Subject: Mass flow controller for our nitrogen panels

Hello,

We build gas panels for chip-making tools and need a thermal mass flow controller for high-purity nitrogen, 3,000 a year. Full scale is 3 standard litres a minute. It must follow a 0 to 5 V setpoint, report flow on the same scale, and shut when power fails.

In use there is 0.7 to 2.5 bar across it, and the outlet may be at vacuum. If a regulator fails it must bear 30 bar. After a setpoint step, flow should be within 2% of full scale in 1 second, at 10 to 40 °C.

No adhesive, plating or lubricant may touch the gas. Air and moisture must not seep in: we test with helium and accept 1 × 10⁻⁹ mbar·l/s.

Both ends take our 1/4 inch face seal nuts (male, 9/16-18 thread), 124 mm over the sealing beads and 12.7 mm above the panel. The panel has two M4 clearance holes, 69 mm apart along the line and 18 mm across it, centred between the beads. With flow away from you, the inlet hole is on the left. The space is 42 mm wide and 150 mm high, including the unit's own connector but not our plug. Tools can reach its right-hand side. Please stay under 1.5 kg.

The cable has a 15-way D-sub plug for a male connector on top, with 4-40 screws. It supplies +15 and -15 V, and we can spare 4.5 W per unit.

Fitters must be able to trim zero and calibration with the unit closed. They should also be able to change a failed sensor or valve without taking the body out of the line.

We are aiming at a works cost of 400 euros.

Regards,
Purchasing, gas panels

The designer's answer:

Sizes are in mm. I design the gas path for 34.5 bar, 15% over the brief's 30.

**Measuring 3 litres through a hair-thin tube**

1. **Heated tube outside the gas.** Two windings sit on a steel tube of 0.7 outside and 0.5 bore. Flow carries heat from the first to the second, and the gas touches only steel. A heated chip in the stream would bring its bond into the gas.
2. **A bypass takes most of the flow.** All 3 SLM in the 0.5 bore would run at a Reynolds number near 9,000, which is turbulent. A 9.05 plug in a 10 bore leaves a gap of 0.475, where the number is under 250. Gap and tube are both laminar, so their ratio holds over the range.
3. **Split of about 1:310.** The gap's conductance over the 28 between taps is π·9.525·0.475³/(12·28). The tube's is π·0.5⁴/(128·50). The first is about 310 times the second. The upstream tap starts 3 past the gap's entry, so entry loss stays out of the measurement.
4. **Keeping other heat out.** The sensor sits 38 upstream of the valve. Its aluminium housing stands on 3 high spacers, with felt round the windings. A copper strap joins the tube's legs to even out their temperatures.

**Fitting it between the beads**

5. **Sensor and valve in line.** The sensor base is 17.5 wide and the valve plate 29.5. Side by side they need 47, and the space is 42. One behind the other they fit a body 38.1 wide and 76.2 long. The board stands on edge beside the sensor.
6. **Low steel body, sheet hood.** A body tall enough to bury the valve's 31 high sleeve would take about 1.3 kg of steel before boring, out of 1.5. I keep the blocks 25.4 high and cover the rest with 0.8 sheet.
7. **Three blocks.** A one-piece body would save a seal and four screws, but its bypass bore would be blind. Split at 44, the meter block has a bore that is reamed right through.
8. **Foot moved 7.7 downstream.** A centred inlet foot screw would run into a lower flange screw. I keep the 69 x 18 pattern, shift it, and add a third M4 hole that takes the outlet screw of a centred panel.

**Joints that hold out air**

9. **Flat nickel rings.** Helium and moisture pass through rubber itself, so every joint to the outside is metal. Bought spring-energised metal seals would work, but the cost aim favours rings cut from 0.8 nickel sheet. Two offset groove edges pinch each ring on a land 0.3 wide, down to 0.64.
10. **Class 12.9 screws.** Coining takes up to 260 N/mm. On the block ring's 13 circle that is 10.6 kN. Four M3 at 2.2 N·m give about 14.7 kN, so the steel faces still meet. In proportion, the valve joint has least to spare: its rings take 18.4 of the 22.5 kN from four M4. Friction can cost that much, so the torque must be set by measured screw force before release. Class 8.8 at 75% of proof load gives only about 9 kN. Two dowels per joint keep the edges concentric.

**A valve that shuts itself**

11. **Solenoid.** A piezo valve draws less power, but needs a high-voltage supply made from 15 V. The cost aim decides for a coil.
12. **Orifice 1.2, stroke 0.3.** With 0.7 bar at the inlet and vacuum behind, the hole alone passes about 7 SLM (choked flow, coefficient 0.8). The tip beds 0.03 into the seat, so at 0.3 lift it stands 0.27 off. The opening there, π·1.2·0.27, is 90% of the hole's area, so more lift gains little.
13. **Plunger on two flat springs.** A plunger sliding in its tube would rub and shed particles. Two springs 3 apart carry it 0.25 clear of the bore. At 3.5 N/mm each and 0.2 preload they press the rubber tip on the seat with 1.4 N, and inlet pressure adds to it.
14. **Stop short of the core.** The plunger's collar stops it with 0.5 of gap left. If it ran up to the core, the pull would outgrow the springs and it would snap open.
15. **Dry coil.** A steel sleeve, closed by the welded core, keeps gas from the coil. An adjuster sets a 0.2 gap above the core, and with it the opening current. The coil is 290 ohms and limited to 92 mA: 0.092² × 290 = 2.5 W.

**Making, at 3,000 a year**

- Blocks, sensor base: 316L bar, milled; the inlet block is turned first. Straight drillings meet inside; sealing lands are lapped.
- Sleeve, jet, bypass plug, spring spacer: 316L, turned. The plug's end slots and the sleeve's two slots for its seal's eyes are milled.
- Plunger, core: magnetic stainless 430, turned, because they touch gas.
- Flux washer, coil housing, adjuster: free-cutting steel, turned and nickel plated; all outside the gas.
- Seals (nickel 200), springs (301), shims (316L): cut from sheet, so each has one thickness.
- Sensor tube, copper strap: bent; the tube is wound while straight.
- Sensor housing: aluminium, milled. One half serves twice.
- Board rail: aluminium bar, sawn and drilled.
- Hood: two 304 sheets, cut, folded and welded. A box 38 wide and 104 deep leaves no room to fold the last walls, and deep drawing would need costly tools.
- Bobbin (PBT), port caps (TPE): injection moulded, with draft.
- Rubber tip, felt pads, labels: die cut.
- Coil: machine wound. Board: four layers, surface mount.
- Bought: screws, dowels, inlet screen, heater wire, terminals, housing spacers, lock nut, D connector and jack posts.

**Assembly**

1. Press in the dowels. Bolt the valve block to the meter block over its seal.
2. Slide in bypass plug and screen; bolt on the inlet block over its seal.
3. Wind, varnish and bend the tube, then weld it into its base from the gas side. Add strap, housing and terminals; screw the sensor down on its seal.
4. Weld the springs to the plunger with the spacer between them, and roll in the tip. Weld the core into the sleeve.
5. Fill the sleeve mouth up with shim, plunger set, shim and jet; press the jet home and tack-weld it to the sleeve. Lay the seal over the body's dowels, lower the sleeve onto it, screw together and leak test.
6. Add flux washer and solenoid; set the adjuster with the coil at service temperature, and lock it.
7. Fit rail, board and harnesses; calibrate.
8. Fit hood, jack posts, labels and caps.

**Check against the brief**

- 3 SLM at 0.7 to 2.5 bar, outlet at vacuum: orifice sized for it; to be tested.
- 0 to 5 V setpoint and flow signal: the board's task; to be tested.
- Shuts without power: met by the springs. Leakage past the seat is to be tested.
- 30 bar: met by calculation at 34.5. Hoop stress is 11 MPa in the sensor tube and 31 MPa in the sleeve's 0.5 lip; 316L yields at 170. The valve plate is pushed up with 0.9 kN, against 22.5 kN of screw force.
- Within 2% in 1 s: to be tested, and I expect a shortfall. Most steps should settle in time, but from shut to 10% I estimate up to 2 s. The adjuster is set at service temperature; a much warmer coil starts slowly, and a much colder one starts with a short burst at low pressure. So the board, whose circuit isn't in the model yet, must jump the coil current to just below its opening value when a setpoint arrives, corrected for coil temperature. Tests at 0.7 and 2.5 bar must show whether that saves the missing second, and the design can't be released before they do.
- 10 to 40 °C: parts are chosen for 0 to 50 °C; to be tested.
- No adhesive, plating or lubricant in the gas: met. The FKM tip is the only rubber there.
- Helium leak: to be tested. The valve plate dishes slightly when tightened, so its seal is squeezed least. The dishing must be worked out, and the 5.5 plate thickened if it leaves the ring under 14% pinch.
- Face seals, 124 over the beads, 12.7 up: met.
- Panel holes: missed. The pattern has its inlet hole on the left, but sits 7.7 downstream, so a centred panel needs one new hole. To fit the panel as drilled, the inlet flange must become thicker and as wide as the body, so that the foot hole lies in it between the screws; the block lengths have to be worked out anew, and the hood's rear screw needs another place, as the flange uses up the length of its boss. The model that follows doesn't have this flange, and it can't be released before that is settled.
- Width 42: met, 38.1. Height 150: met, 134.6 over the connector shell.
- Mass 1.5 kg: met, about 1.2 kg.
- 15-way male D-sub with 4-40 posts: met.
- 4.5 W: planned at 3.8 W at most, not yet shown. The valve draws 30 V × 92 mA = 2.8 W; the currents of board and sensor must still be added up.
- Trimming while closed: four holes for it are in the right-hand side, but no trimmers are drawn so far. The board's layout must put them behind the holes.
- Sensor changed in the line: open. It comes out from above with the hood off and the board lifted out on its rail. But the hood must rise 110 to clear the connector, and the space is 150 high. The buyer must say whether it opens above. Valve changed in the line: open for the same reason, and to be tested. It lifts off once the solenoid is off too. A loose jet and shims would drop out of the new one when it is turned mouth down onto the body, so the jet is tack-welded into the sleeve over its chosen shims. Only the seal is loose. It has eyes over the body's two dowels, as the sensor's seal has; the test must show that it stays in place. Each needs a new seal and recalibration. The bypass comes out only with the unit off the line.
- 400 euros: not costed; quotes for 3,000 a year must settle it. The solenoid, sheet-cut seals, folded hood and repeated housing half serve it.

design.py (build123d, millimetres) builds the pieces and their assembly, and ends with product, the parts list, where each made piece names the folder of its shop programs. Its other words: bodies: what moves as one, the first standing still; joins: how the copies of a body hold; joints: a tree, each at 0 in the pose drawn; after: joints that move first; holds_by: the pair that keeps a setting, or hand, or load; loose: taken away before the rest moves; stops: copies that meet at the end of a range; springs: their two ends; order: each copy with the way it comes from, and how far; show: about six seconds of the product at work; comes_out: pulls right out; along: threaded on before the wire is fixed; in_place: wound, tied or threaded where it sits; yearly: how many are made in a year; spec: the ratings, loads, sizes and flows of such a product; harnesses: wires and cables with their ends, holds and runs, cut to length. Part 1 of 2:

FILE: design.py
"""Metal-sealed thermal mass flow controller, 3 SLM nitrogen. Gas flows along +y from the inlet face at y = 0."""
from math import radians, sqrt, tan

from build123d import *

# Body. MFC foot: 124 over the beads, axis 12.7 up, two M4 on a diagonal of 69 x 18
WIDTH, HEIGHT, LENGTH, TOP = 38.1, 25.4, 76.2, 129.5
AXIS, OVER_BEADS = HEIGHT / 2, 124
METER = 44  # length of the meter block
VALVE_L = LENGTH - METER
FOOT_X, FOOT_Y, FOOT_PITCH, FOOT_DEPTH = 9, 10, 69, 6  # centred, the first hole would cut a flange screw in two
PITCH = {2: 0.4, 3: 0.5, 4: 0.7}
TAP_DEPTH, M3_CLEAR, M4_CLEAR, CHAMFER, LEAD_IN = 5, 3.4, 4.5, 0.3, 0.7

# Face seal 1/4 male, 9/16-18 UNF
FITTING, THREAD_D, THREAD_P, RELIEF = 15.7, 14.29, 1.411, 2.5
NOSE_D, NOSE, BORE = 12.2, 4.8, 4.6
BEAD_D, BEAD_H, BEAD_W = 7.85, 0.4, 1.4

# Inlet flange and outlet boss
FLANGE_T, FLANGE_D, FLANGE_PITCH = 9.5, 34, 19.4
NOTCH_D, NOTCH_FLOOR = 7.4, 6.2
BOSS = OVER_BEADS - 2 * FITTING - FLANGE_T - LENGTH
TIE_X, TIE_Z, TIE_DEPTH = 31.6, 16, 9  # screws of the valve block
INLET_Y, OUTLET_Y = -FLANGE_T - FITTING, LENGTH + BOSS + FITTING
PANEL_Y = (INLET_Y + OUTLET_Y + FOOT_PITCH) / 2  # a third foot hole takes the outlet screw of a centred panel

# Two dowels hold the sealing edges of each joint concentric within 0.04 and take its shear
DOWEL_D, DOWEL_L, DOWEL_PILOT = 2.5, 6, 2.35
TIGHT, FREE = (2.48, 3.5), (2.53, 3)  # reamed holes (diameter, depth)
FLANGE_DOWEL_PITCH, FLANGE_DOWEL_Z, BASE_DOWEL_PITCH, PLATE_DOWEL_PITCH = 21.2, 5.8, 14, 24.4

# Nickel seal rings (inside, outside), pinched by 14 to 20% on the narrow land between two grooves: up to 260 N a mm
# The rings are annealed to 40 HRB, the lands lapped in cold-drawn bar of 95 HRB
# The joints' 12.9 screws take 2.2 N m (M3) and 4.5 N m (M4), which coins the ring and leaves 3 kN or more on the steel faces
BLOCK_RING, PORT_RING, SLEEVE_RING, KEEPER = (11, 15), (2.5, 6.5), (16, 20), (17.4, 19.8)
SEAL_T, SEAL_GAP, WEB, SEAL_PLAY = 0.8, 0.64, 1.2, 0.3
GROOVE_W, GROOVE_H, LAND, CHANNEL, CHANNEL_L, EYE = 1, 0.3, 0.3, 3, 23, (2.65, 5)
MOUTH_D = sum(BLOCK_RING) / 2 - LAND  # the meter block's end grooves lie open to its bore
MOAT = SEAL_GAP + GROOVE_H  # keepers are as thick as their rings and lie in a moat

# Bypass: the gap round the plug carries 310 times the sensor's flow, at Re 230. Both taps lie within the gap,
# 3 past its entry, so no entry or exit loss bends the split
BYPASS_D, PLUG_D, PLUG_L, PLUG_PLAY, PLUG_LAND, PLUG_RAMP, PLUG_SLOT = 10, 9.05, 43.9, 0.02, 2.4, 1.1, 5
SCREEN_D, SCREEN_CLEAR, SCREEN_T, SCREEN_SEAT = 11.9, 9, 0.5, (12, 0.62)  # the seal's inner lip nips the screen's rim on its seat

# Sensor
SENSOR_Y, SPAN, TAP_D = 22, 28, 1.5
BASE_W, BASE_L, BASE_T, BASE_R, BASE_PITCH = 17.5, 36, 6, 2, 11.5
CAPILLARY_D, CAPILLARY_BORE, CAPILLARY_R, CAPILLARY_HOLE, WELD_LIP = 0.7, 0.5, 3, 0.75, 1.2
WINDING_D, WINDING_L, WINDING_PITCH, WIRE_D, SOLDER_L, SOLDER_H = 1, 6, 7.5, 0.038, 2, 0.2
HALF_W, HALF_L, HALF_H, HALF_PITCH, HALF_HOLE = 13.6, 22, 4, 9.5, 2.2
CAVITY_W, CAVITY_L, CAVITY_H, CAVITY_R = 5.5, 17, 2.9, 1.75
BED_W, WINDOW_W, WINDOW_H = 1, 4.1, 1.05  # the tube lies 0.15 clear in its bed, in heat-conducting epoxy
TERMINAL_X, TERMINAL_PITCH, TERMINAL_PIN, TERMINAL_IN, TERMINAL_OUT = -5.3, 2, 0.5, 2.8, 6  # from the bar's inner face
SPACER_D, SPACER_H, BLANKET_T = 4, 3, 2.5
STRAP_D, STRAP_R, STRAP_Z, STRAP_H = 0.8, 1, 1, 3
RUN_Z = BASE_T + SPACER_H + HALF_H

# Valve; heights from the block's top
VALVE_Y, PORT_R, PORT_D = METER + VALVE_L / 2, 5.6, 3
STROKE, WORK_GAP = 0.3, 0.8  # the collar stops the plunger well short of the core, so that lift follows current
JET_D, JET_H, JET_FOOT, SLIP = 16, 6.5, 0.6, 0.04
ORIFICE, ORIFICE_L, SEAT_D, DISH_D, DISH_H = 1.2, 3, 1.8, 14.4, 1.5
JET_HOLE, JET_HOLE_R, JET_FOOT_D = 2, 5.2, sum(PORT_RING) / 2 + LAND
SPRING_T, SLOT_W, SLOT_R, SLOT_ARC = 0.25, 0.4, (3.6, 6.8), 276
RIM_RING, SPRING_GAP = (14.2, 15.8), 3  # two springs this far apart resist tilt with 1000 N mm/rad, six times the coil's side pull
PRELOAD = 0.2  # the springs are drawn flat; the sleeve pushes their rims down this far: 1.4 N on the seat
SHIM_T = 0.3  # one under and one over the rims; a pair of this mean, picked from 0.15 to 0.45, sets the preload within 0.025
INDENT = 0.03  # of the seat in the closing tip
PLUNGER_D, PLUNGER_L, COLLAR_D, COLLAR_H, SPIGOT_D, SNOUT_D = 8, 14, 9.6, 0.8, 5.6, 4.8
TIP_D, TIP_T, CRIMP_T, CRIMP_BORE = 3.5, 1.5, 0.35, 2.7  # a rolled lip holds the tip in its pocket
VENT_D, CROSS_VENT_D, VENT_Z = 0.8, 1, -1.2  # let the gas out from behind the tip
PLATE, PLATE_T, PLATE_D, PLATE_PITCH, PLATE_DEPTH = 29.5, 5.5, 39, 22.4, 8
HUB_NECK, HUB_TOP, SLEEVE_D, SLEEVE_BORE, SLEEVE_TOP = 22.4, 15, 10, 8.5, 31
LIP_D, LIP_L, CORE_LAND = 9.5, 2.5, 0.5  # the weld melts through lip and land, and leaves no crevice
SEAT_Z = SEAL_GAP + JET_H
SPRING_Z, SPIGOT_L = SEAT_Z + SHIM_T + PRELOAD, SPRING_T + SPRING_GAP
PLUNGER_Z = SPRING_Z + SPRING_T + SPIGOT_L
TIP_DROP, ROOF_Z = PLUNGER_Z - SEAT_Z + INDENT, PLUNGER_Z + COLLAR_H + STROKE
SLEEVE_STEPS = (SLEEVE_RING[1] + SEAL_PLAY, SEAL_GAP), (JET_D, PLUNGER_Z - PRELOAD + SHIM_T), (DISH_D, ROOF_Z)
CORE_PLUG, CORE_HEAD = SLEEVE_TOP - PLUNGER_Z - PLUNGER_L - WORK_GAP, 5

# Solenoid; the housing's shoulder clamps the flux washer on the sleeve's hub
CAN_D, CAN_BORE, CAN_END, CAN_THREAD, CAN_P, CAN_THREAD_L, CAN_Z = 27.5, 22, 6, 24, 1, 7, 10
CAN_FLATS, CAN_FLATS_H = 24, 5  # tightened to 8 N m, and held here while the lock nut takes 2 N m
NUT_AF, NUT_H, TOWER_D, TOWER_H = 13, 4, 13, 8  # the tower lifts the lock nut and its spanner over the leads
WASHER_D, WASHER_BORE, WASHER_T = 22.9, 10.1, 5
BOBBIN_D, BOBBIN_L, BOBBIN_BORE, BOBBIN_T, BOBBIN_DRAFT, BOBBIN_PLAY = 21.8, 42, 10.4, 1.2, 0.1, 0.4
COIL_ID, COIL_OD, LEAD_R, LEAD_HOLE = 12.6, 21.4, 9.4, 3
COIL_L = BOBBIN_L - 2 * (BOBBIN_T + BOBBIN_DRAFT)
BOBBIN_Z = HUB_TOP + WASHER_T + BOBBIN_PLAY
CAN_SHOULDER, CAN_DEPTH = HUB_TOP + WASHER_T - CAN_Z, BOBBIN_Z + BOBBIN_L - CAN_Z
CAN_TOP = BOBBIN_Z + BOBBIN_L + CAN_END
POLE_D, STEM_D, STEM_P, STEM_L, STEM_NECK, STEM_RELIEF, DRIVE_W, DRIVE_H = 9.8, 8, 1, 21, 6.7, 2, 1.5, 1.5
DRY_GAP, GAP_ROOM = 0.2, 1.5  # the adjuster's travel down and up; it sets the opening current
POLE_Z = SLEEVE_TOP + CORE_HEAD + DRY_GAP
POLE_L = BOBBIN_Z + BOBBIN_L - GAP_ROOM - POLE_Z

# Cover; heights from the block's top, but TRIM_Z from the floor
SHEET, BEND_R, SEAM, WELD_GAP, COVER_H = 0.8, 0.8, 0.15, 0.05, TOP - HEIGHT
OUTER_R = BEND_R + SHEET
CORNER_SLIT, CORNER_SLOPE = 0.3, 1.2  # corner reliefs
WALL_H, END_W, NECK_W = COVER_H - OUTER_R, WIDTH - 2 * (SHEET + WELD_GAP), WIDTH - 2 * (OUTER_R + CORNER_SLIT)
BACK_H = COVER_H - 4  # the box is too deep for the brake, so two walls are welded on and brushed flush
TAB_W, TAB_L, TAB_R, TONGUE_W, TONGUE_L, TAB_HOLE, TAB_SCREW = 19.4, 5.6, 3, 10.6, 9.2, 3.6, 5.3
REAR_SCREW = 4.1  # second tab, on the outlet boss
TAB_SLIT = 0.5  # bend relief beside the tabs
TRIM_Y, TRIM_Z, TRIM_HOLE = 8.6, (62, 73, 84, 95), 4  # ways to the zero, span, mid-scale and response trimmers

# D-subminiature 15 male (IEC 60807-3) with 4-40 UNC jack posts
DSUB_X, DSUB_Y, POST_PITCH, PIN_PITCH, ROW_PITCH = 8.1, 23.6, 33.32, 2.77, 2.84
SHELL_L, SHELL_W, SHELL_H, SHELL_T, SHELL_R, DIMPLE, DIMPLE_PITCH = 25.25, 8.36, 5.9, 0.4, 2.6, 1.8, 3.8
DSUB_L, DSUB_W, DSUB_T, DSUB_BACK, CUP = 39.2, 12.5, 0.9, 4.5, 3.5
POST_AF, POST_H, POST_D, POST_P, POST_STUD, POST_HOLE = 4.75, 4.8, 2.85, 0.635, 4.8, 3.2
DSUB_Z = TOP - SHEET

# Board and its rail; the wide holes let the connector be set to the cover's height
BOARD_W, BOARD_H, BOARD_T, BOARD_Z, BOARD_PITCH, BOARD_HOLE, BOARD_EDGE = 41, 88, 1.6, 36, 32, 3.7, 7
RAIL_T, RAIL_H, RAIL_PITCH = 6, 21, 16
RAIL_X = DSUB_X + BOARD_T / 2 + RAIL_T / 2

# Labels (wide, high, corner) and port caps
END_LABEL, TOP_LABEL, LABEL_T = (33, 78.6, 3.2), (19.6, 32.8, 3.2), 0.1
END_LABEL_Z, TOP_LABEL_X = 81, -7.3
CAP_D, CAP_TIP_D, CAP_L, CAP_WALL, CAP_GRIP, CAP_GAP = 17.2, 15.6, 27, 1.6, 9, 1.7


def spin(*profile, mode=Mode.ADD):
    """Revolves (radius, z) points about z into the piece that is being built."""
    with BuildSketch(Plane.XZ) as section:
        Polygon(*profile, align=None)
    revolve(section.sketch, Axis.Z, mode=mode)


def ring(inside, outside):
    with BuildSketch() as s:
        Circle(outside / 2)
        Circle(inside / 2, mode=Mode.SUBTRACT)
    return s.sketch


def tube(inside, outside, length):
    with BuildPart() as p:
        extrude(ring(inside, outside), length)
    return p.part


def drilled(d, depth):
    """A blind hole down from z = 0, with the drill's point."""
    with BuildPart() as p:
        spin((0, 0), (0, -depth - d / 2 * tan(radians(20))), (d / 2, -depth), (d / 2, 0))
    return p.part


def tapped(d, depth):
    with BuildPart() as p:
        add(drilled(d - PITCH[d], depth + 3 * PITCH[d]))
        Cylinder(d / 2, depth, align=(Align.CENTER, Align.CENTER, Align.MAX))
    return p.part


def pocket(d, depth):
    with BuildPart() as p:
        Cylinder(d / 2, depth, align=(Align.CENTER, Align.CENTER, Align.MAX))
    return p.part


def reamed(d, depth):
    with BuildPart() as p:
        add([drilled(DOWEL_PILOT, depth + 0.5), pocket(d, depth)])
    return p.part


def groove_d(seal, side):
    """The groove in a recess (side 1) lies outside the land, the one in the flat face opposite (side -1) inside it."""
    return sum(seal) / 2 + side * (GROOVE_W + LAND)


def groove(seal, side):
    d = groove_d(seal, side)
    with BuildPart() as p:
        extrude(ring(d - GROOVE_W, d + GROOVE_W), -MOAT if side > 0 else -GROOVE_H)
    return p.part


def block_recess():
    with BuildPart() as p:
        edge, wall = (groove_d(BLOCK_RING, 1) - GROOVE_W) / 2, (KEEPER[1] + SEAL_PLAY) / 2
        spin((0, 0), (0, -SEAL_GAP), (edge, -SEAL_GAP), (edge, -MOAT), (wall, -MOAT), (wall, 0))
    return p.part


def grid(dx, dy, x=0, y=0):
    """The corners of a rectangle about (x, y); two points if one side is 0."""
    return list(dict.fromkeys((x + i * dx / 2, y + j * dy / 2) for i, j in ((-1, -1), (1, -1), (1, 1), (-1, 1))))


def sink(feature, face, places=((0, 0),)):
    """Cuts a feature into a face of the piece that is being built."""
    with Locations(*[face.location * Pos(place) for place in places]):
        add(feature, mode=Mode.SUBTRACT)


TOP_FACE = Plane.XY.offset(AXIS)
UNDERSIDE = Plane((0, 0, 0), (-1, 0, 0), (0, 0, -1))
OUTLET_FACE = Plane((0, 0, 0), (1, 0, 0), (0, 1, 0))


def fitting():
    face, nose, thread = FITTING - BEAD_H, NOSE_D / 2, THREAD_D / 2
    with BuildPart() as p:
        with BuildSketch(Plane.XZ):
            with BuildLine():
                wall = Polyline(((BEAD_D - BEAD_W) / 2, face), (BORE / 2, face), (BORE / 2, 0), (nose, 0), (nose, RELIEF),
                                (thread, RELIEF), (thread, FITTING - NOSE - thread + nose), (nose, FITTING - NOSE),
                                (nose, face - CHAMFER), (nose - CHAMFER, face), ((BEAD_D + BEAD_W) / 2, face))
                ThreePointArc(wall @ 1, (BEAD_D / 2, FITTING), wall @ 0)
            make_face()
        revolve(axis=Axis.Z)
    return p.part


def make_inlet_block():
    with BuildPart() as p:
        with BuildSketch():
            Rectangle(HEIGHT, HEIGHT)
            Circle(FLANGE_D / 2, mode=Mode.INTERSECT)
            with Locations(grid(FLANGE_PITCH, FLANGE_PITCH)):
                Circle(M3_CLEAR / 2, mode=Mode.SUBTRACT)
        extrude(amount=FLANGE_T)
        with BuildSketch(Plane.XY.offset(NOTCH_FLOOR)):  # notches for the screw heads
            with Locations(grid(FLANGE_PITCH, FLANGE_PITCH + NOTCH_D)):
                SlotCenterToCenter(NOTCH_D, NOTCH_D, rotation=90)
        extrude(amount=FLANGE_T, mode=Mode.SUBTRACT)
        add(fitting().moved(Pos(0, 0, FLANGE_T)))
        cone = SEAL_GAP + (BYPASS_D - BORE) / 2  # opens onto the screen, which evens out the jet
        spin((0, 0), (BYPASS_D / 2 + SEAL_GAP, 0), (BORE / 2, cone), (BORE / 2, FLANGE_T), (0, FLANGE_T), mode=Mode.SUBTRACT)
        sink(block_recess(), UNDERSIDE)
        sink(reamed(*FREE), UNDERSIDE, FLANGE_DOWELS)
        sink(tapped(3, TAP_DEPTH), Plane((0, AXIS, TAB_SCREW), z_dir=(0, 1, 0)))
    return p.part


def make_meter_block():
    rear = OUTLET_FACE.offset(METER)
    with BuildPart() as p:
        Box(WIDTH, METER, HEIGHT, align=(Align.CENTER, Align.MIN, Align.CENTER))
        with Locations(Plane.XZ):
            Hole(BYPASS_D / 2)
        for face, dowels in ((Plane.XZ, FLANGE_DOWELS), (rear, BLOCK_DOWELS)):
            sink(pocket(MOUTH_D, GROOVE_H), face)
            sink(reamed(*TIGHT), face, dowels)
        sink(pocket(*SCREEN_SEAT), Plane.XZ)
        sink(tapped(3, TAP_DEPTH), Plane.XZ, grid(FLANGE_PITCH, FLANGE_PITCH))
        sink(tapped(3, TIE_DEPTH), rear, grid(TIE_X, TIE_Z))
        sink(drilled(TAP_D, AXIS), TOP_FACE, grid(0, SPAN, 0, SENSOR_Y))
        sink(reamed(*TIGHT), TOP_FACE, SENSOR_DOWELS)
        sink(groove(PORT_RING, -1), TOP_FACE, grid(0, SPAN, 0, SENSOR_Y))
        sink(tapped(3, TAP_DEPTH), TOP_FACE, SENSOR_SCREWS + RAIL_SCREWS)
        sink(tapped(4, FOOT_DEPTH), UNDERSIDE.offset(AXIS), [(FOOT_X, FOOT_Y)])
    return p.part


def make_valve_block():
    y = VALVE_Y - METER
    with BuildPart() as p:
        Box(WIDTH, VALVE_L, HEIGHT, align=(Align.CENTER, Align.MIN, Align.CENTER))
        Box(HEIGHT, VALVE_L + BOSS, HEIGHT, align=(Align.CENTER, Align.MIN, Align.CENTER))
        add(fitting().moved(OUTLET_FACE.offset(VALVE_L + BOSS).location))
        sink(drilled(M3_CLEAR, VALVE_L), Plane.XZ, grid(TIE_X, TIE_Z))
        sink(block_recess(), Plane.XZ)
        sink(reamed(*FREE), Plane.XZ, BLOCK_DOWELS)
        sink(reamed(*TIGHT), TOP_FACE, grid(0, PLATE_DOWEL_PITCH, 0, y))
        sink(drilled(BORE, y - PORT_R + PORT_D / 2), Plane.XZ)  # in, and up beside the jet
        sink(drilled(PORT_D, AXIS), TOP_FACE, [(0, y - PORT_R)])
        sink(drilled(PORT_RING[0], AXIS), TOP_FACE, [(0, y)])  # down from the jet, and out
        sink(drilled(BORE, VALVE_L + BOSS - y), OUTLET_FACE.offset(VALVE_L + BOSS))
        for seal in (PORT_RING, SLEEVE_RING):
            sink(groove(seal, -1), TOP_FACE, [(0, y)])
        sink(tapped(4, PLATE_DEPTH), TOP_FACE, grid(PLATE_PITCH, PLATE_PITCH, 0, y))
        sink(tapped(3, TAP_DEPTH), TOP_FACE, [(0, VALVE_L + REAR_SCREW)])
        sink(tapped(4, FOOT_DEPTH), UNDERSIDE.offset(AXIS), REAR_FEET)
    return p.part


def webbed_rings(inner, outer):
    with BuildSketch() as s:
        add([ring(*inner), ring(*outer)])
        with PolarLocations((inner[1] + outer[0]) / 4, 3, start_angle=90):
            Rectangle((outer[0] - inner[1]) / 2 + WEB / 2, WEB)
    return s.sketch


def twin_rings():
    with BuildSketch() as s:
        Rectangle(2 * WEB, SPAN)
        for (inside, outside), pitch in ((PORT_RING, SPAN), (EYE, BASE_DOWEL_PITCH)):
            with Locations(grid(0, pitch)):
                Circle(outside / 2)
                Circle(inside / 2, mode=Mode.SUBTRACT)
    return s.sketch


def coined(flat, seals, places=((0, 0),)):
    """A flat seal as the screws leave it: the inner half of each ring is driven into the smaller groove."""
    with BuildPart() as p:
        extrude(flat, SEAL_T)
        for seal in seals:
            for x, y in places:
                extrude(Pos(x, y) * ring(seal[0], sum(seal) / 2 - LAND), SEAL_GAP - SEAL_T)
                extrude(Pos(x, y, SEAL_GAP) * ring(seal[0], sum(seal) / 2 + LAND), SEAL_T, mode=Mode.SUBTRACT)
    return p.part


def make_block_seal():
    return coined(webbed_rings(BLOCK_RING, KEEPER), [BLOCK_RING])


def make_valve_seal():
    """Its eyes hold it on the body's dowels while the valve is lowered."""
    with BuildSketch() as s:
        add(webbed_rings(PORT_RING, SLEEVE_RING))
        with Locations(grid(0, PLATE_DOWEL_PITCH)):
            Circle(EYE[1] / 2)
            Circle(EYE[0] / 2, mode=Mode.SUBTRACT)
    return coined(s.sketch, [PORT_RING, SLEEVE_RING])


def make_sensor_seal():
    return coined(twin_rings(), [PORT_RING], grid(0, SPAN))


def make_bypass_plug():
    """Crossed slots let the gas in and out, and leave four feet at each end that slide in the bore."""
    land, end, slot = (BYPASS_D - PLUG_PLAY) / 2, PLUG_L / 2, PLUG_LAND + PLUG_RAMP
    with BuildPart() as p:
        spin((0, 0), (PLUG_D / 2, 0), (PLUG_D / 2, end - slot), (land, end - PLUG_LAND), (land, end - CHAMFER / 2),
             (land - CHAMFER / 2, end), (0, end))
        with Locations((0, 0, end)):
            Box(PLUG_SLOT, BYPASS_D, 2 * slot, mode=Mode.SUBTRACT)
            Box(BYPASS_D, PLUG_SLOT, 2 * slot, mode=Mode.SUBTRACT)
        mirror(about=Plane.XY)
    return p.part


def make_sensor_base():
    with BuildPart() as p:
        with BuildSketch():
            RectangleRounded(BASE_W, BASE_L, BASE_R)
            for d, places in ((M3_CLEAR, grid(BASE_PITCH, SPAN)), (2, grid(HALF_PITCH, 0)), (CAPILLARY_HOLE, grid(0, SPAN))):
                with Locations(places):
                    Circle(d / 2, mode=Mode.SUBTRACT)
        extrude(amount=BASE_T)
        with Locations(grid(0, SPAN)):
            Hole((PORT_RING[1] + SEAL_PLAY) / 2, SEAL_GAP)
        with BuildSketch():
            SlotOverall(CHANNEL_L, CHANNEL, rotation=90)
            with Locations(grid(0, BASE_DOWEL_PITCH)):
                Circle((EYE[1] + SEAL_PLAY) / 2)
            with Locations(grid(0, SPAN)):
                Circle(WELD_LIP / 2 + GROOVE_W)
                Circle(WELD_LIP / 2, mode=Mode.SUBTRACT)
        extrude(amount=MOAT, mode=Mode.SUBTRACT)
        sink(groove(PORT_RING, 1), UNDERSIDE, grid(0, SPAN))
        sink(reamed(*FREE), UNDERSIDE, grid(0, BASE_DOWEL_PITCH))
    return p.part


def staple(span, height, radius, d, bore=0):
    """Tube or wire bent to a U, its ends on z = 0."""
    with BuildPart() as p:
        with BuildLine(Plane.YZ):
            FilletPolyline((-span / 2, 0), (-span / 2, height), (span / 2, height), (span / 2, 0), radius=radius)
        with BuildSketch(Pos(0, -span / 2)):
            Circle(d / 2)
            if bore:
                Circle(bore / 2, mode=Mode.SUBTRACT)
        sweep()
    return p.part


def make_sensor_tube():
    return staple(SPAN, RUN_Z - SEAL_GAP, CAPILLARY_R, CAPILLARY_D, CAPILLARY_BORE)


def make_thermal_strap():
    return staple(SPAN - CAPILLARY_D - STRAP_D, STRAP_H, STRAP_R, STRAP_D)


def make_sensor_winding():
    """Only the wire's own two tails reach the terminal; they lose 0.03 mW/K beside 1.8 through tube and felt."""
    with BuildPart() as p:
        extrude(ring(CAPILLARY_D, WINDING_D), WINDING_L / 2, both=True)
        for side in (-1, 1):
            start = Vector(-(CAPILLARY_D + WINDING_D) / 4, 0, side * (WINDING_L / 2 - WIRE_D))
            end = Vector(TERMINAL_X + TERMINAL_IN - WIRE_D, -(TERMINAL_PIN + SOLDER_H) / 2, side * TERMINAL_PITCH / 2)
            with BuildSketch(Plane(start, z_dir=end - start)):
                Circle(WIRE_D / 2)
            extrude(amount=(end - start).length)
            with Locations(end + (WIRE_D - SOLDER_L / 2, 0, 0)):  # its end lies in solder on the pin
                Box(SOLDER_L, SOLDER_H, TERMINAL_PIN)
    return p.part


def make_sensor_housing():
    """One half, its parting face on z = 0."""
    with BuildPart() as p:
        Box(HALF_W, HALF_L, HALF_H, align=(Align.CENTER, Align.CENTER, Align.MAX))
        with BuildSketch():
            RectangleRounded(CAVITY_W, CAVITY_L, CAVITY_R)
        extrude(amount=-CAVITY_H, mode=Mode.SUBTRACT)
        Box(BED_W, HALF_L, BED_W, mode=Mode.SUBTRACT)
        with Locations(grid(0, WINDING_PITCH, -HALF_W / 2)):  # windows for the terminals
            Box(HALF_W, WINDOW_W, 2 * WINDOW_H, mode=Mode.SUBTRACT)
        with Locations(grid(HALF_PITCH, 0)):
            Hole(HALF_HOLE / 2)
    return p.part


def pad(wide, long, corner, thick):
    with BuildPart() as p:
        with BuildSketch():
            RectangleRounded(wide, long, corner)
        extrude(amount=thick)
    return p.part


def make_blanket():
    return pad(CAVITY_W, CAVITY_L, CAVITY_R, BLANKET_T)


def make_jet():
    """Seat and rim are lapped in one plane."""
    r, foot = (JET_D - SLIP) / 2, JET_FOOT_D / 2
    with BuildPart() as p:
        spin((ORIFICE / 2, 0), (foot, 0), (foot, JET_FOOT), (r, JET_FOOT), (r, JET_H), (ORIFICE / 2, JET_H))
        extrude(ring(SEAT_D, DISH_D).moved(Pos(0, 0, JET_H)), -DISH_H, mode=Mode.SUBTRACT)
        sink(drilled(PORT_RING[0], JET_H - ORIFICE_L), UNDERSIDE)
        with PolarLocations(JET_HOLE_R, 4):
            Hole(JET_HOLE / 2)
    return p.part


def spider(spigot, stock=0):
    """Three spiral slots leave three long arms between rim and hub: 3.5 N/mm."""
    inner, outer = SLOT_R
    spiral = [Vector(inner + (outer - inner) * f, 0).rotate(Axis.Z, SLOT_ARC * f) for f in (0, 1 / 6, 1 / 3, 2 / 3, 1)]
    with BuildLine() as slot:
        arc = ThreePointArc(spiral[:3])
        for point in spiral[3:]:
            arc = TangentArc(arc @ 1, point, tangent=arc % 1)
    with BuildPart() as p:
        with BuildSketch():
            add(ring(spigot + SLIP - stock, JET_D - SLIP + stock))
            with PolarLocations(0, 3):
                SlotArc(slot.wire(), SLOT_W, mode=Mode.SUBTRACT)
        extrude(amount=SPRING_T)
    return p.part


def make_flat_spring():
    return spider(SNOUT_D)


def make_guide_spring():
    return spider(SPIGOT_D)


def make_spring_spacer():
    return tube(*RIM_RING, SPRING_GAP)


def make_shim():
    return tube(*RIM_RING, SHIM_T)


def plunger(lip_bore, lip_length):
    r, collar, lip, snout, end = PLUNGER_D / 2, COLLAR_D / 2, TIP_D / 2 + CRIMP_T, -SPIGOT_L - SPRING_T, -TIP_DROP - lip_length
    with BuildPart() as p:
        spin((0, end), (lip, end), (lip, snout), (SNOUT_D / 2, snout), (SNOUT_D / 2, -SPIGOT_L), (SPIGOT_D / 2, -SPIGOT_L),
             (SPIGOT_D / 2, 0), (collar, 0), (collar, COLLAR_H), (r, COLLAR_H), (r, PLUNGER_L), (0, PLUNGER_L))
        chamfer(p.edges().filter_by(GeomType.CIRCLE).sort_by(Axis.Z)[-1], CHAMFER)
        sink(pocket(lip_bore, lip_length), UNDERSIDE.offset(-end))
        sink(pocket(TIP_D, TIP_T), UNDERSIDE.offset(TIP_DROP))
        sink(drilled(VENT_D, TIP_DROP + VENT_Z + VENT_D), UNDERSIDE.offset(TIP_DROP))
        with Locations(Plane((0, 0, VENT_Z), z_dir=(1, 0, 0))):
            Hole(CROSS_VENT_D / 2)
    return p.part


def make_plunger():
    return plunger(CRIMP_BORE, CRIMP_T)


def make_closing_tip():
    with BuildPart() as p:
        Cylinder(TIP_D / 2, TIP_T, align=(Align.CENTER, Align.CENTER, Align.MIN))
    return p.part


def make_sleeve():
    neck, hub = HUB_NECK / 2, CAN_THREAD / 2
    with BuildPart() as p:
        with BuildSketch():
            Rectangle(PLATE, PLATE)
            Circle(PLATE_D / 2, mode=Mode.INTERSECT)
            with Locations(grid(PLATE_PITCH, PLATE_PITCH)):
                Circle(M4_CLEAR / 2, mode=Mode.SUBTRACT)
        extrude(amount=PLATE_T)
        spin((0, 0), (neck, 0), (neck, PLATE_T + RELIEF), (hub, PLATE_T + RELIEF), (hub, HUB_TOP - LEAD_IN),
             (hub - LEAD_IN, HUB_TOP), (SLEEVE_D / 2, HUB_TOP), (SLEEVE_D / 2, SLEEVE_TOP - LIP_L - LEAD_IN),
             (LIP_D / 2, SLEEVE_TOP - LIP_L), (LIP_D / 2, SLEEVE_TOP), (0, SLEEVE_TOP))
        for d, depth in SLEEVE_STEPS:
            Hole(d / 2, depth)
        Hole(SLEEVE_BORE / 2)
        spin((0, SEAL_GAP), (JET_D / 2 + CHAMFER, SEAL_GAP), (JET_D / 2, SEAL_GAP + LEAD_IN), (0, SEAL_GAP + LEAD_IN), mode=Mode.SUBTRACT)
        sink(groove(SLEEVE_RING, 1), UNDERSIDE)
        with BuildSketch():  # slots for the seal's eyes, from the plate's edge into the groove
            with Locations(grid(0, PLATE)):
                SlotOverall(PLATE - groove_d(SLEEVE_RING, 1), EYE[1] + SEAL_PLAY, rotation=90)
        extrude(amount=MOAT, mode=Mode.SUBTRACT)
        sink(reamed(*FREE), UNDERSIDE, grid(0, PLATE_DOWEL_PITCH))
    return p.part


def make_core():
    pole, land, head = PLUNGER_D / 2, (SLEEVE_BORE - SLIP) / 2, LIP_D / 2
    with BuildPart() as p:
        spin((0, -CORE_PLUG), (pole, -CORE_PLUG), (pole, -CORE_LAND - CHAMFER), (land, -CORE_LAND), (land, 0), (head, 0),
             (head, CORE_HEAD), (0, CORE_HEAD))
        rims = p.edges().filter_by(GeomType.CIRCLE).sort_by(Axis.Z)
        chamfer([rims[0], rims[-1]], CHAMFER)
    return p.part


def make_flux_washer():
    return tube(WASHER_BORE, WASHER_D, WASHER_T)


def make_bobbin():
    waist, mouth, root = BOBBIN_BORE / 2, BOBBIN_BORE / 2 + 2 * BOBBIN_DRAFT, COIL_L / 2
    with BuildPart() as p:
        spin((waist, 0), (COIL_ID / 2, 0), (COIL_ID / 2, root), (BOBBIN_D / 2, root + BOBBIN_DRAFT), (BOBBIN_D / 2, BOBBIN_L / 2),
             (mouth, BOBBIN_L / 2))
        mirror(about=Plane.XY)
        with Locations((-LEAD_R - LEAD_HOLE / 2, 0, BOBBIN_L / 2)):  # notch for the leads
            Box(2 * LEAD_HOLE, LEAD_HOLE, 4 * BOBBIN_T, mode=Mode.SUBTRACT)
    return p.part


def make_valve_coil():
    return tube(COIL_ID, COIL_OD, COIL_L)


def make_coil_housing():
    with BuildPart() as p:
        Cylinder(CAN_D / 2, CAN_DEPTH + CAN_END, align=(Align.CENTER, Align.CENTER, Align.MIN))
        chamfer(p.edges().sort_by(Axis.Z)[-1], CHAMFER)
        with BuildSketch(Plane.XY.offset(CAN_DEPTH + CAN_END)), Locations(grid(0, CAN_FLATS + CAN_D)):
            Rectangle(CAN_D, CAN_D)
        extrude(amount=-CAN_FLATS_H, mode=Mode.SUBTRACT)
        Cylinder(TOWER_D / 2, CAN_DEPTH + CAN_END + TOWER_H, align=(Align.CENTER, Align.CENTER, Align.MIN))
        Hole(CAN_THREAD / 2, CAN_THREAD_L)
        Hole((CAN_THREAD - CAN_P) / 2, CAN_SHOULDER)
        Hole(CAN_BORE / 2, CAN_DEPTH)
        Hole(STEM_D / 2)
        with Locations((-LEAD_R, 0, CAN_DEPTH + CAN_END)):
            CounterSinkHole(LEAD_HOLE / 2, LEAD_HOLE / 2 + CHAMFER, counter_sink_angle=90)
    return p.part


def make_adjuster():
    neck, stem, z, top = STEM_NECK / 2, STEM_D / 2, POLE_L + STEM_RELIEF, POLE_L + STEM_L
    with BuildPart() as p:
        spin((0, 0), (POLE_D / 2, 0), (POLE_D / 2, POLE_L), (neck, POLE_L), (neck, z), (stem, z), (stem, top - LEAD_IN),
             (stem - LEAD_IN, top), (0, top))
        with Locations((0, 0, top)):
            Box(STEM_D, DRIVE_W, 2 * DRIVE_H, mode=Mode.SUBTRACT)
    return p.part


def d_shape(grow=0):
    """The inside of the connector's shell, its wide side toward +x, grown all round."""
    length = SHELL_L + 2 * SHELL_R * (1 / tan(radians(40)) - 1)
    with BuildSketch() as s:
        Trapezoid(length, SHELL_W, 80, rotation=90)
        fillet(s.vertices(), SHELL_R)
        if grow:
            offset(amount=grow)
    return s.sketch


def cover_top_holes():
    with BuildSketch() as s:
        add(d_shape(SHELL_T + 0.3))
        with Locations(grid(0, POST_PITCH)):
            Circle(POST_HOLE / 2)
    return s.sketch.moved(Pos(DSUB_X, DSUB_Y - LENGTH / 2))


def tab_outline(inlet):
    """The flat of a tab; y runs out from the cover's end face."""
    with BuildSketch() as s:
        for wide, long in ((TAB_W, TAB_L), (TONGUE_W, TONGUE_L)) if inlet else ((TAB_W, BOSS),):
            with Locations((0, BEND_R)):
                Rectangle(wide, long - BEND_R, align=(Align.CENTER, Align.MIN))
            fillet(s.vertices().group_by(Axis.Y)[-1], TAB_R)
        with Locations((0, TAB_SCREW if inlet else REAR_SCREW)):
            Circle(TAB_HOLE / 2, mode=Mode.SUBTRACT)
    return s.sketch


def tab_notch():
    """What an end wall loses at its foot to the tab's bend and its reliefs."""
    with BuildSketch() as s:
        Rectangle(TAB_W, 2 * OUTER_R)
        with Locations(grid(TAB_W + TAB_SLIT, 0)):
            Rectangle(TAB_SLIT, 2 * OUTER_R + SHEET)
    return s.sketch


def end_outline(foot):
    """The flat of an end of the hood, from its bend down to the height `foot`."""
    with BuildSketch() as s:
        Polygon((0, foot), (END_W / 2, foot), (END_W / 2, WALL_H - CORNER_SLOPE), (NECK_W / 2, WALL_H), (0, WALL_H), align=None)
        mirror(about=Plane.YZ)
        add(tab_notch(), mode=Mode.SUBTRACT)
    return s.sketch


def bend(centre, start, along, length):
    """A quarter bend about the axis `along`, beginning in the direction `start`."""
    with BuildSketch(Plane(centre, start, along)) as s:
        add(ring(2 * BEND_R, 2 * OUTER_R))
        Rectangle(OUTER_R, OUTER_R, align=Align.MIN, mode=Mode.INTERSECT)
    extrude(s.sketch, length / 2, both=True)


def make_cover():
    """The hood: top, inlet end and one side, with a lip on the other two edges."""
    x, y = WIDTH / 2 - OUTER_R, LENGTH / 2 - OUTER_R
    with BuildPart() as p:
        with BuildSketch(Plane.XY.offset(COVER_H)):
            Rectangle(2 * x, 2 * y)
            add(cover_top_holes(), mode=Mode.SUBTRACT)
        extrude(amount=-SHEET)
        for side, foot in ((1, SEAM), (-1, BACK_H)):
            bend((side * x, 0, WALL_H), (0, 0, 1), (0, side, 0), LENGTH)
            with Locations((side * (WIDTH - SHEET) / 2, 0, (foot + WALL_H) / 2)):
                Box(SHEET, LENGTH, WALL_H - foot)
            bend((0, -side * y, WALL_H), (0, 0, 1), (side, 0, 0), NECK_W)
            extrude(Plane.XZ.offset(side * (LENGTH - SHEET) / 2) * end_outline(foot), SHEET / 2, both=True)
        with Locations([Plane((0, TRIM_Y - LENGTH / 2, z - HEIGHT), z_dir=(1, 0, 0)) for z in TRIM_Z]):
            Hole(TRIM_HOLE / 2)
        bend((0, -LENGTH / 2 - BEND_R, OUTER_R), (0, 0, -1), (1, 0, 0), TAB_W)
        extrude(Location((0, -LENGTH / 2), 180) * tab_outline(True), SHEET)
    return p.part


def make_cover_back():
    """The outlet end and the other side; the end's outside lies on z = 0."""
    x = WIDTH / 2 - OUTER_R
    with BuildPart() as p:
        with BuildSketch():
            Polygon((-END_W / 2, SEAM), (x, SEAM), (x, BACK_H), (-END_W / 2, BACK_H), align=None)
            add(tab_notch(), mode=Mode.SUBTRACT)
        extrude(amount=-SHEET)
        bend((x, (SEAM + BACK_H) / 2, -OUTER_R), (0, 0, 1), (0, 1, 0), BACK_H - SEAM)
        with Locations((WIDTH / 2 - SHEET, SEAM, -LENGTH)):
            Box(SHEET, BACK_H - SEAM, LENGTH - OUTER_R, align=Align.MIN)
        bend((0, OUTER_R, BEND_R), (0, -1, 0), (1, 0, 0), TAB_W)
        extrude(Plane.XZ * tab_outline(False), -SHEET)
    return p.part


def make_board():
    with BuildPart() as p:
        with BuildSketch():
            Rectangle(BOARD_W, BOARD_H, align=(Align.CENTER, Align.MIN))
            with Locations(grid(BOARD_PITCH, 0, 0, BOARD_EDGE)):
                Circle(BOARD_HOLE / 2, mode=Mode.SUBTRACT)
        extrude(amount=BOARD_T)
    return p.part


def make_board_rail():
    with BuildPart() as p:
        Box(RAIL_T, BOARD_W, RAIL_H, align=(Align.CENTER, Align.CENTER, Align.MIN))
        with Locations(grid(0, RAIL_PITCH)):
            Hole(M3_CLEAR / 2)
        with Locations(Plane.YZ), Locations(grid(BOARD_PITCH, 0, 0, BOARD_Z + BOARD_EDGE - HEIGHT)):
            Hole(3 / 2)
    return p.part


def make_end_label():
    return pad(*END_LABEL, LABEL_T)


def make_top_label():
    return pad(*TOP_LABEL, LABEL_T)


def cap_form(inset):
    """The cap's outside, or with the wall as inset its inside; it narrows onto the thread."""
    mouth, tip = CAP_D / 2 - inset, CAP_TIP_D / 2 - inset
    with BuildPart() as p:
        with BuildSketch(Plane.XZ):
            with BuildLine():
                grip = Line((mouth, 0), (mouth - CAP_GRIP * tan(radians(1)), CAP_GRIP))
                dome = CenterArc((0, CAP_L - CAP_TIP_D / 2), tip, 1, 89)
                Spline(grip @ 1, dome @ 0, tangents=(grip % 1, dome % 0))
                Polyline(dome @ 1, (0, 0), grip @ 0)
            make_face()
        revolve(axis=Axis.Z)
    return p.part


def make_port_cap():
    with BuildPart() as p:
        add(cap_form(0))
        add(cap_form(CAP_WALL), mode=Mode.SUBTRACT)
    return p.part


# Bought parts
def make_socket_screw(d, length):
    head, key = {2: (3.8, 1.5), 3: (5.5, 2.5), 4: (7, 3)}[d]
    with BuildPart() as p:
        spin((0, -length), (d / 2, -length), (d / 2, 0), (head / 2, 0), (head / 2, 0.9 * d), (head / 2 - d / 10, d), (0, d))
        with BuildSketch(Plane.XY.offset(d)):
            RegularPolygon(key / 2, 6, major_radius=False)
        extrude(amount=-0.55 * d, mode=Mode.SUBTRACT)
    return p.part


def make_pan_screw(length):
    with BuildPart() as p:
        spin((0, -length), (1.5, -length), (1.5, 0), (2.8, 0), (2.8, 2.4), (0, 2.4))
        fillet(p.edges().filter_by(GeomType.CIRCLE).sort_by(Axis.Z)[-1], 1.4)
        with Locations((0, 0, 2.4)):
            Box(3, 0.6, 2.6, mode=Mode.SUBTRACT)
            Box(0.6, 3, 2.6, mode=Mode.SUBTRACT)
    return p.part


def make_dowel():
    with BuildPart() as p:
        Cylinder(DOWEL_D / 2, DOWEL_L, align=(Align.CENTER, Align.CENTER, Align.MIN))
        chamfer(p.edges().filter_by(GeomType.CIRCLE), DOWEL_D / 10)
    return p.part


def make_inlet_screen():
    """The cloth is drawn as a coarse grid"""
    with BuildPart() as p:
        with BuildSketch(Plane.XY.offset(SCREEN_T / 2)):
            Circle(SCREEN_CLEAR / 2)
            with GridLocations(1.2, 1.2, 8, 8):
                Rectangle(1, 1, mode=Mode.SUBTRACT)
        extrude(amount=0.1, both=True)
        extrude(ring(SCREEN_CLEAR, SCREEN_D), SCREEN_T)
    return p.part


def make_terminal_pins():
    with BuildPart() as p, Locations(grid(0, TERMINAL_PITCH, (TERMINAL_IN - TERMINAL_OUT) / 2)):
        Box(TERMINAL_IN + TERMINAL_OUT, TERMINAL_PIN, TERMINAL_PIN)
    return p.part


def make_terminal_bar():
    with BuildPart() as p:
        Box(TERMINAL_PITCH, 2 * TERMINAL_PITCH, TERMINAL_PITCH, align=(Align.MAX, Align.CENTER, Align.CENTER))
        add(make_terminal_pins(), mode=Mode.SUBTRACT)
    return p.part


def hexagon(flats, height):
    with BuildPart() as p:
        with BuildSketch():
            RegularPolygon(flats / 2, 6, major_radius=False)
        extrude(amount=height)
        spin((0, 0), (0.6 * flats, 0), (0.6 * flats, height - 0.06 * flats), (0.49 * flats, height), (0, height), mode=Mode.INTERSECT)
    return p.part


def make_lock_nut():
    with BuildPart() as p:
        add(hexagon(NUT_AF, NUT_H))
        Hole(STEM_D / 2)
    return p.part


def make_jack_post():
    with BuildPart() as p:
        add(hexagon(POST_AF, POST_H))
        Cylinder(POST_D / 2, POST_STUD, align=(Align.CENTER, Align.CENTER, Align.MAX))
        with Locations((0, 0, POST_H)):
            CounterSinkHole(POST_D / 2, 1.75, POST_H - 0.6)
    return p.part


def make_connector_shell():
    with BuildPart() as p:
        add(pad(DSUB_W, DSUB_L, 1, -DSUB_T))
        extrude(d_shape(SHELL_T), SHELL_H)
        extrude(d_shape(SHELL_T), 1 - DSUB_BACK)
        extrude(d_shape(), SHELL_H, both=True, mode=Mode.SUBTRACT)
        with Locations((0, 0, SHELL_H / 2)), GridLocations(SHELL_W + 2 * SHELL_T, DIMPLE_PITCH, 2, 5):  # earthing dimples
            Box(SHELL_T, DIMPLE, DIMPLE, mode=Mode.SUBTRACT)
        with Locations(grid(0, POST_PITCH)):  # clinch nuts
            Cylinder(POST_AF / 2, CUP, align=(Align.CENTER, Align.CENTER, Align.MAX))
            Hole(POST_D / 2)
    return p.part


def make_connector_insert():
    with BuildPart() as p:
        extrude(d_shape(), -DSUB_BACK)
        with Locations(PINS):
            Hole(0.5)
    return p.part


def make_connector_pin():
    cup = (ROW_PITCH - BOARD_T) / 2
    with BuildPart() as p:
        spin((0, -DSUB_BACK - CUP), (cup, -DSUB_BACK - CUP), (cup, -DSUB_BACK), (0.5, -DSUB_BACK), (0.5, 5.2), (0, 5.2))
        fillet(p.edges().filter_by(GeomType.CIRCLE).sort_by(Axis.Z)[-1], 0.4)
    return p.part


# Places
TO_INLET, TO_OUTLET, FLIP = (90, 0, 0), (-90, 0, 0), (180, 0, 0)
SENSOR_SCREWS = grid(BASE_PITCH, SPAN, 0, SENSOR_Y)
RAIL_SCREWS = grid(0, RAIL_PITCH, RAIL_X, DSUB_Y)
PINS = [(side * ROW_PITCH / 2, (i - (n - 1) / 2) * PIN_PITCH) for side, n in ((1, 8), (-1, 7)) for i in range(n)]
REAR_FEET = [(-FOOT_X, y - METER) for y in (PANEL_Y, FOOT_Y + FOOT_PITCH)]
FLANGE_DOWELS, BLOCK_DOWELS = grid(FLANGE_DOWEL_PITCH, 0, 0, FLANGE_DOWEL_Z), grid(TIE_X, 0)
SENSOR_DOWELS, VALVE_DOWELS = grid(0, BASE_DOWEL_PITCH, 0, SENSOR_Y), grid(0, PLATE_DOWEL_PITCH, 0, VALVE_Y)
DOWELS = [*[Location((x, TIGHT[1], AXIS + z), TO_INLET) for x, z in FLANGE_DOWELS],
          *[Location((x, METER - TIGHT[1], AXIS + z), TO_OUTLET) for x, z in BLOCK_DOWELS],
          *[Location((x, y, HEIGHT - TIGHT[1])) for x, y in SENSOR_DOWELS + VALVE_DOWELS]]


def on_sensor(z, turn=(0, 0, 0), x=0, y=0):
    return Location((x, SENSOR_Y + y, HEIGHT + z), turn)


def on_valve(z, x=0, y=0):
    return Location((x, VALVE_Y + y, HEIGHT + z))

if __name__ == "__main__":
    block_seal, dowel, winding, half = make_block_seal(), make_dowel(), make_sensor_winding(), make_sensor_housing()
    shim, terminal_bar, terminal_pins = make_shim(), make_terminal_bar(), make_terminal_pins()
    blanket, cap, pin, post = make_blanket(), make_port_cap(), make_connector_pin(), make_jack_post()
    spacer, cover_screw, board_screw = tube(HALF_HOLE, SPACER_D, SPACER_H), make_pan_screw(5), make_pan_screw(6)
    screw = {size: make_socket_screw(*size) for size in ((2, 16), (3, 10), (3, 25), (3, 40), (4, 12))}
    assembly = Compound(children=[
        Location((0, 0, AXIS)) * make_meter_block(),  # Meter block-1
        Location((0, 0, AXIS), TO_INLET) * make_inlet_block(),  # Inlet block-1
        Location((0, METER, AXIS)) * make_valve_block(),  # Valve block-1
        Location((0, 0, AXIS), TO_INLET) * block_seal,  # Block seal-1
        Location((0, METER, AXIS), TO_OUTLET) * block_seal,  # Block seal-2
        *[Location((x, -NOTCH_FLOOR, z), (90, 0, 30)) * screw[3, 10] for x, z in grid(FLANGE_PITCH, FLANGE_PITCH, 0, AXIS)],  # Flange screw
        *[Location((x, LENGTH, z), TO_OUTLET) * screw[3, 40] for x, z in grid(TIE_X, TIE_Z, 0, AXIS)],  # Block screw
        *[place * dowel for place in DOWELS],  # Dowel
        Location((0, METER + SEAL_GAP - PLUG_L / 2, AXIS), TO_OUTLET) * make_bypass_plug(),  # Bypass plug-1
        Location((0, SCREEN_SEAT[1], AXIS), TO_INLET) * make_inlet_screen(),  # Inlet screen-1
        on_sensor(0) * make_sensor_seal(),  # Sensor seal-1
        on_sensor(0) * make_sensor_base(),  # Sensor base-1
        on_sensor(SEAL_GAP) * make_sensor_tube(),  # Sensor tube-1
        on_sensor(BASE_T + STRAP_Z + STRAP_H, FLIP) * make_thermal_strap(),  # Thermal strap-1
        *[on_sensor(RUN_Z, TO_OUTLET, x, y) * winding for x, y in grid(0, WINDING_PITCH)],  # Sensor winding
        *[on_sensor(RUN_Z, x=x, y=y) * terminal_bar for x, y in grid(0, WINDING_PITCH, TERMINAL_X)],  # Terminal bar
        *[on_sensor(RUN_Z, x=x, y=y) * terminal_pins for x, y in grid(0, WINDING_PITCH, TERMINAL_X)],  # Terminal pins
        on_sensor(RUN_Z) * half,  # Sensor housing-1
        on_sensor(RUN_Z, FLIP) * half,  # Sensor housing-2
        on_sensor(RUN_Z - CAVITY_H) * blanket,  # Blanket-1
        on_sensor(RUN_Z + CAVITY_H, FLIP) * blanket,  # Blanket-2
        *[on_sensor(BASE_T, x=x) * spacer for x, _ in grid(HALF_PITCH, 0)],  # Housing spacer
        *[on_sensor(RUN_Z + HALF_H, x=x) * screw[2, 16] for x, _ in grid(HALF_PITCH, 0)],  # Housing screw
        *[Location((x, y, HEIGHT + BASE_T)) * screw[3, 10] for x, y in SENSOR_SCREWS],  # Sensor screw
        on_valve(0) * make_valve_seal(),  # Valve seal-1
        on_valve(SEAL_GAP) * make_jet(),  # Jet-1
        on_valve(SPRING_Z) * make_flat_spring(),  # Flat spring-1
        on_valve(SEAT_Z + SHIM_T + SPRING_T) * make_spring_spacer(),  # Spring spacer-1
        on_valve(PLUNGER_Z - SPRING_T) * make_guide_spring(),  # Guide spring-1
        *[on_valve(z) * shim for z in (SEAT_Z, PLUNGER_Z - PRELOAD)],  # Shim
        on_valve(PLUNGER_Z) * make_plunger(),  # Plunger-1
        on_valve(SEAT_Z - INDENT) * make_closing_tip(),  # Closing tip-1
        on_valve(0) * make_sleeve(),  # Sleeve-1
        *[on_valve(PLATE_T, x, y) * screw[4, 12] for x, y in grid(PLATE_PITCH, PLATE_PITCH)],  # Valve screw
        on_valve(SLEEVE_TOP) * make_core(),  # Core-1
        on_valve(HUB_TOP) * make_flux_washer(),  # Flux washer-1
        on_valve(BOBBIN_Z + BOBBIN_L / 2) * make_bobbin(),  # Bobbin-1
        on_valve(BOBBIN_Z + (BOBBIN_L - COIL_L) / 2) * make_valve_coil(),  # Valve coil-1
        on_valve(CAN_Z) * make_coil_housing(),  # Coil housing-1
        on_valve(POLE_Z) * make_adjuster(),  # Adjuster-1
        on_valve(CAN_TOP + TOWER_H) * make_lock_nut(),  # Lock nut-1
        Location((RAIL_X, DSUB_Y, HEIGHT)) * make_board_rail(),  # Board rail-1
        *[Location((x, y, HEIGHT + RAIL_H)) * screw[3, 25] for x, y in RAIL_SCREWS],  # Rail screw
        Location(Plane((DSUB_X + BOARD_T / 2, DSUB_Y, BOARD_Z), (0, -1, 0), (-1, 0, 0))) * make_board(),  # Board-1
        *[Location((DSUB_X - BOARD_T / 2, y, z), (0, -90, 0)) * board_screw for y, z in grid(BOARD_PITCH, 0, DSUB_Y, BOARD_Z + BOARD_EDGE)],  # Board screw
        Location((DSUB_X, DSUB_Y, DSUB_Z)) * make_connector_shell(),  # Connector shell-1
        Location((DSUB_X, DSUB_Y, DSUB_Z)) * make_connector_insert(),  # Connector insert-1
        *[Location((DSUB_X + x, DSUB_Y + y, DSUB_Z)) * pin for x, y in PINS],  # Connector pin
        Location((0, LENGTH / 2, HEIGHT)) * make_cover(),  # Cover-1
        Location(Plane((0, LENGTH, HEIGHT), (-1, 0, 0), (0, 1, 0))) * make_cover_back(),  # Cover back-1
        *[Location((0, y, HEIGHT + SHEET)) * cover_screw for y in (-TAB_SCREW, LENGTH + REAR_SCREW)],  # Cover screw
        *[Location((x, y, TOP)) * post for x, y in grid(0, POST_PITCH, DSUB_X, DSUB_Y)],  # Jack post
        Location((0, 0, END_LABEL_Z), TO_INLET) * make_end_label(),  # End label-1
        Location((TOP_LABEL_X, DSUB_Y, TOP)) * make_top_label(),  # Top label-1
        Location((0, -FLANGE_T - CAP_GAP, AXIS), TO_INLET) * cap,  # Port cap-1
        Location((0, LENGTH + BOSS + CAP_GAP, AXIS), TO_OUTLET) * cap,  # Port cap-2
    ])


def made(material, finish, *names, **more):
    return {name: {"folder": name.lower().replace(" ", "_"), "material": material, "finish": finish, **more} for name in names}


def copies(name, n):
    return [f"{name}-{i + 1}" for i in range(n)]


def put(what, way, travel):
    return {"put": [what] if isinstance(what, str) else what, "from": way, "travel": travel}


def on_spring(z, radius, angle):
    return list((on_valve(z) * Rot(0, 0, angle) * Pos(radius, 0)).position)


def thread(male, d, pitch, start, end):
    return {"male": male, "d": d, "pitch": pitch, "from": start, "to": end}


UP, DOWN, FRONT, BACK, LEFT = [0, 0, 1], [0, 0, -1], [0, -1, 0], [0, 1, 0], [-1, 0, 0]
STAINLESS, MAGNETIC, SOFT_STEEL = "stainless steel 316L", "stainless steel 430", "free-cutting steel 11SMnPb30"
DSUB = "D-sub 15 male connector, solder cups, 4-40 clinch nuts"
TERMINAL = "pin header 1x2, 2 mm pitch, straight"
DOWEL = copies("Dowel", len(DOWELS))
WINDINGS = {"upstream": SENSOR_Y - WINDING_PITCH / 2, "downstream": SENSOR_Y + WINDING_PITCH / 2}
GAP_SHUT, GAP_OPEN = -360 * DRY_GAP / STEM_P, 360 * GAP_ROOM / STEM_P

product = {
    "name": "Thermal mass flow controller",
    "yearly": 3000,
    "pieces": {
        **made(STAINLESS, "stainless steel", "Meter block", "Bypass plug", "Sensor base", "Sensor tube", "Jet", "Spring spacer", "Shim"),
        **made(STAINLESS, "stainless steel", "Sleeve", threads=[thread(True, CAN_THREAD, CAN_P, [0, 0, PLATE_T + RELIEF], [0, 0, HUB_TOP])]),
        **made(STAINLESS, "stainless steel", "Inlet block",
               threads=[thread(True, THREAD_D, THREAD_P, [0, 0, FLANGE_T + RELIEF], [0, 0, -INLET_Y - NOSE])]),
        **made(STAINLESS, "stainless steel", "Valve block",
               threads=[thread(True, THREAD_D, THREAD_P, [0, VALVE_L + BOSS + RELIEF, 0], [0, OUTLET_Y - METER - NOSE, 0])]),
        **made("stainless spring steel 301", "stainless steel", "Flat spring", "Guide spring", flexible=True),
        **made("nickel alloy 200", "nickel", "Block seal", "Sensor seal", "Valve seal", set=True),  # go in flat, coined by the screws
        **made("copper", "copper", "Thermal strap"),
        **made("copper winding", "copper", "Valve coil"),
        **made("aluminium 6061-T6", "aluminium", "Sensor housing", "Board rail"),
        **made("felt", "white felt", "Blanket"),
        **made(MAGNETIC, "stainless steel", "Core"),
        **made(MAGNETIC, "stainless steel", "Plunger", set=True),
        **made("rubber FKM", "black rubber", "Closing tip"),
        **made(SOFT_STEEL, "nickel", "Flux washer"),
        **made(SOFT_STEEL, "nickel", "Coil housing",
               threads=[thread(False, CAN_THREAD, CAN_P, [0, 0, 0], [0, 0, CAN_THREAD_L]),
                        thread(False, STEM_D, STEM_P, [0, 0, CAN_DEPTH], [0, 0, CAN_DEPTH + CAN_END + TOWER_H])]),
        **made(SOFT_STEEL, "nickel", "Adjuster",
               threads=[thread(True, STEM_D, STEM_P, [0, 0, POLE_L + STEM_RELIEF], [0, 0, POLE_L + STEM_L])]),
        **made("PBT-GF30", "black plastic", "Bobbin"),
        **made("FR4", "green", "Board"),
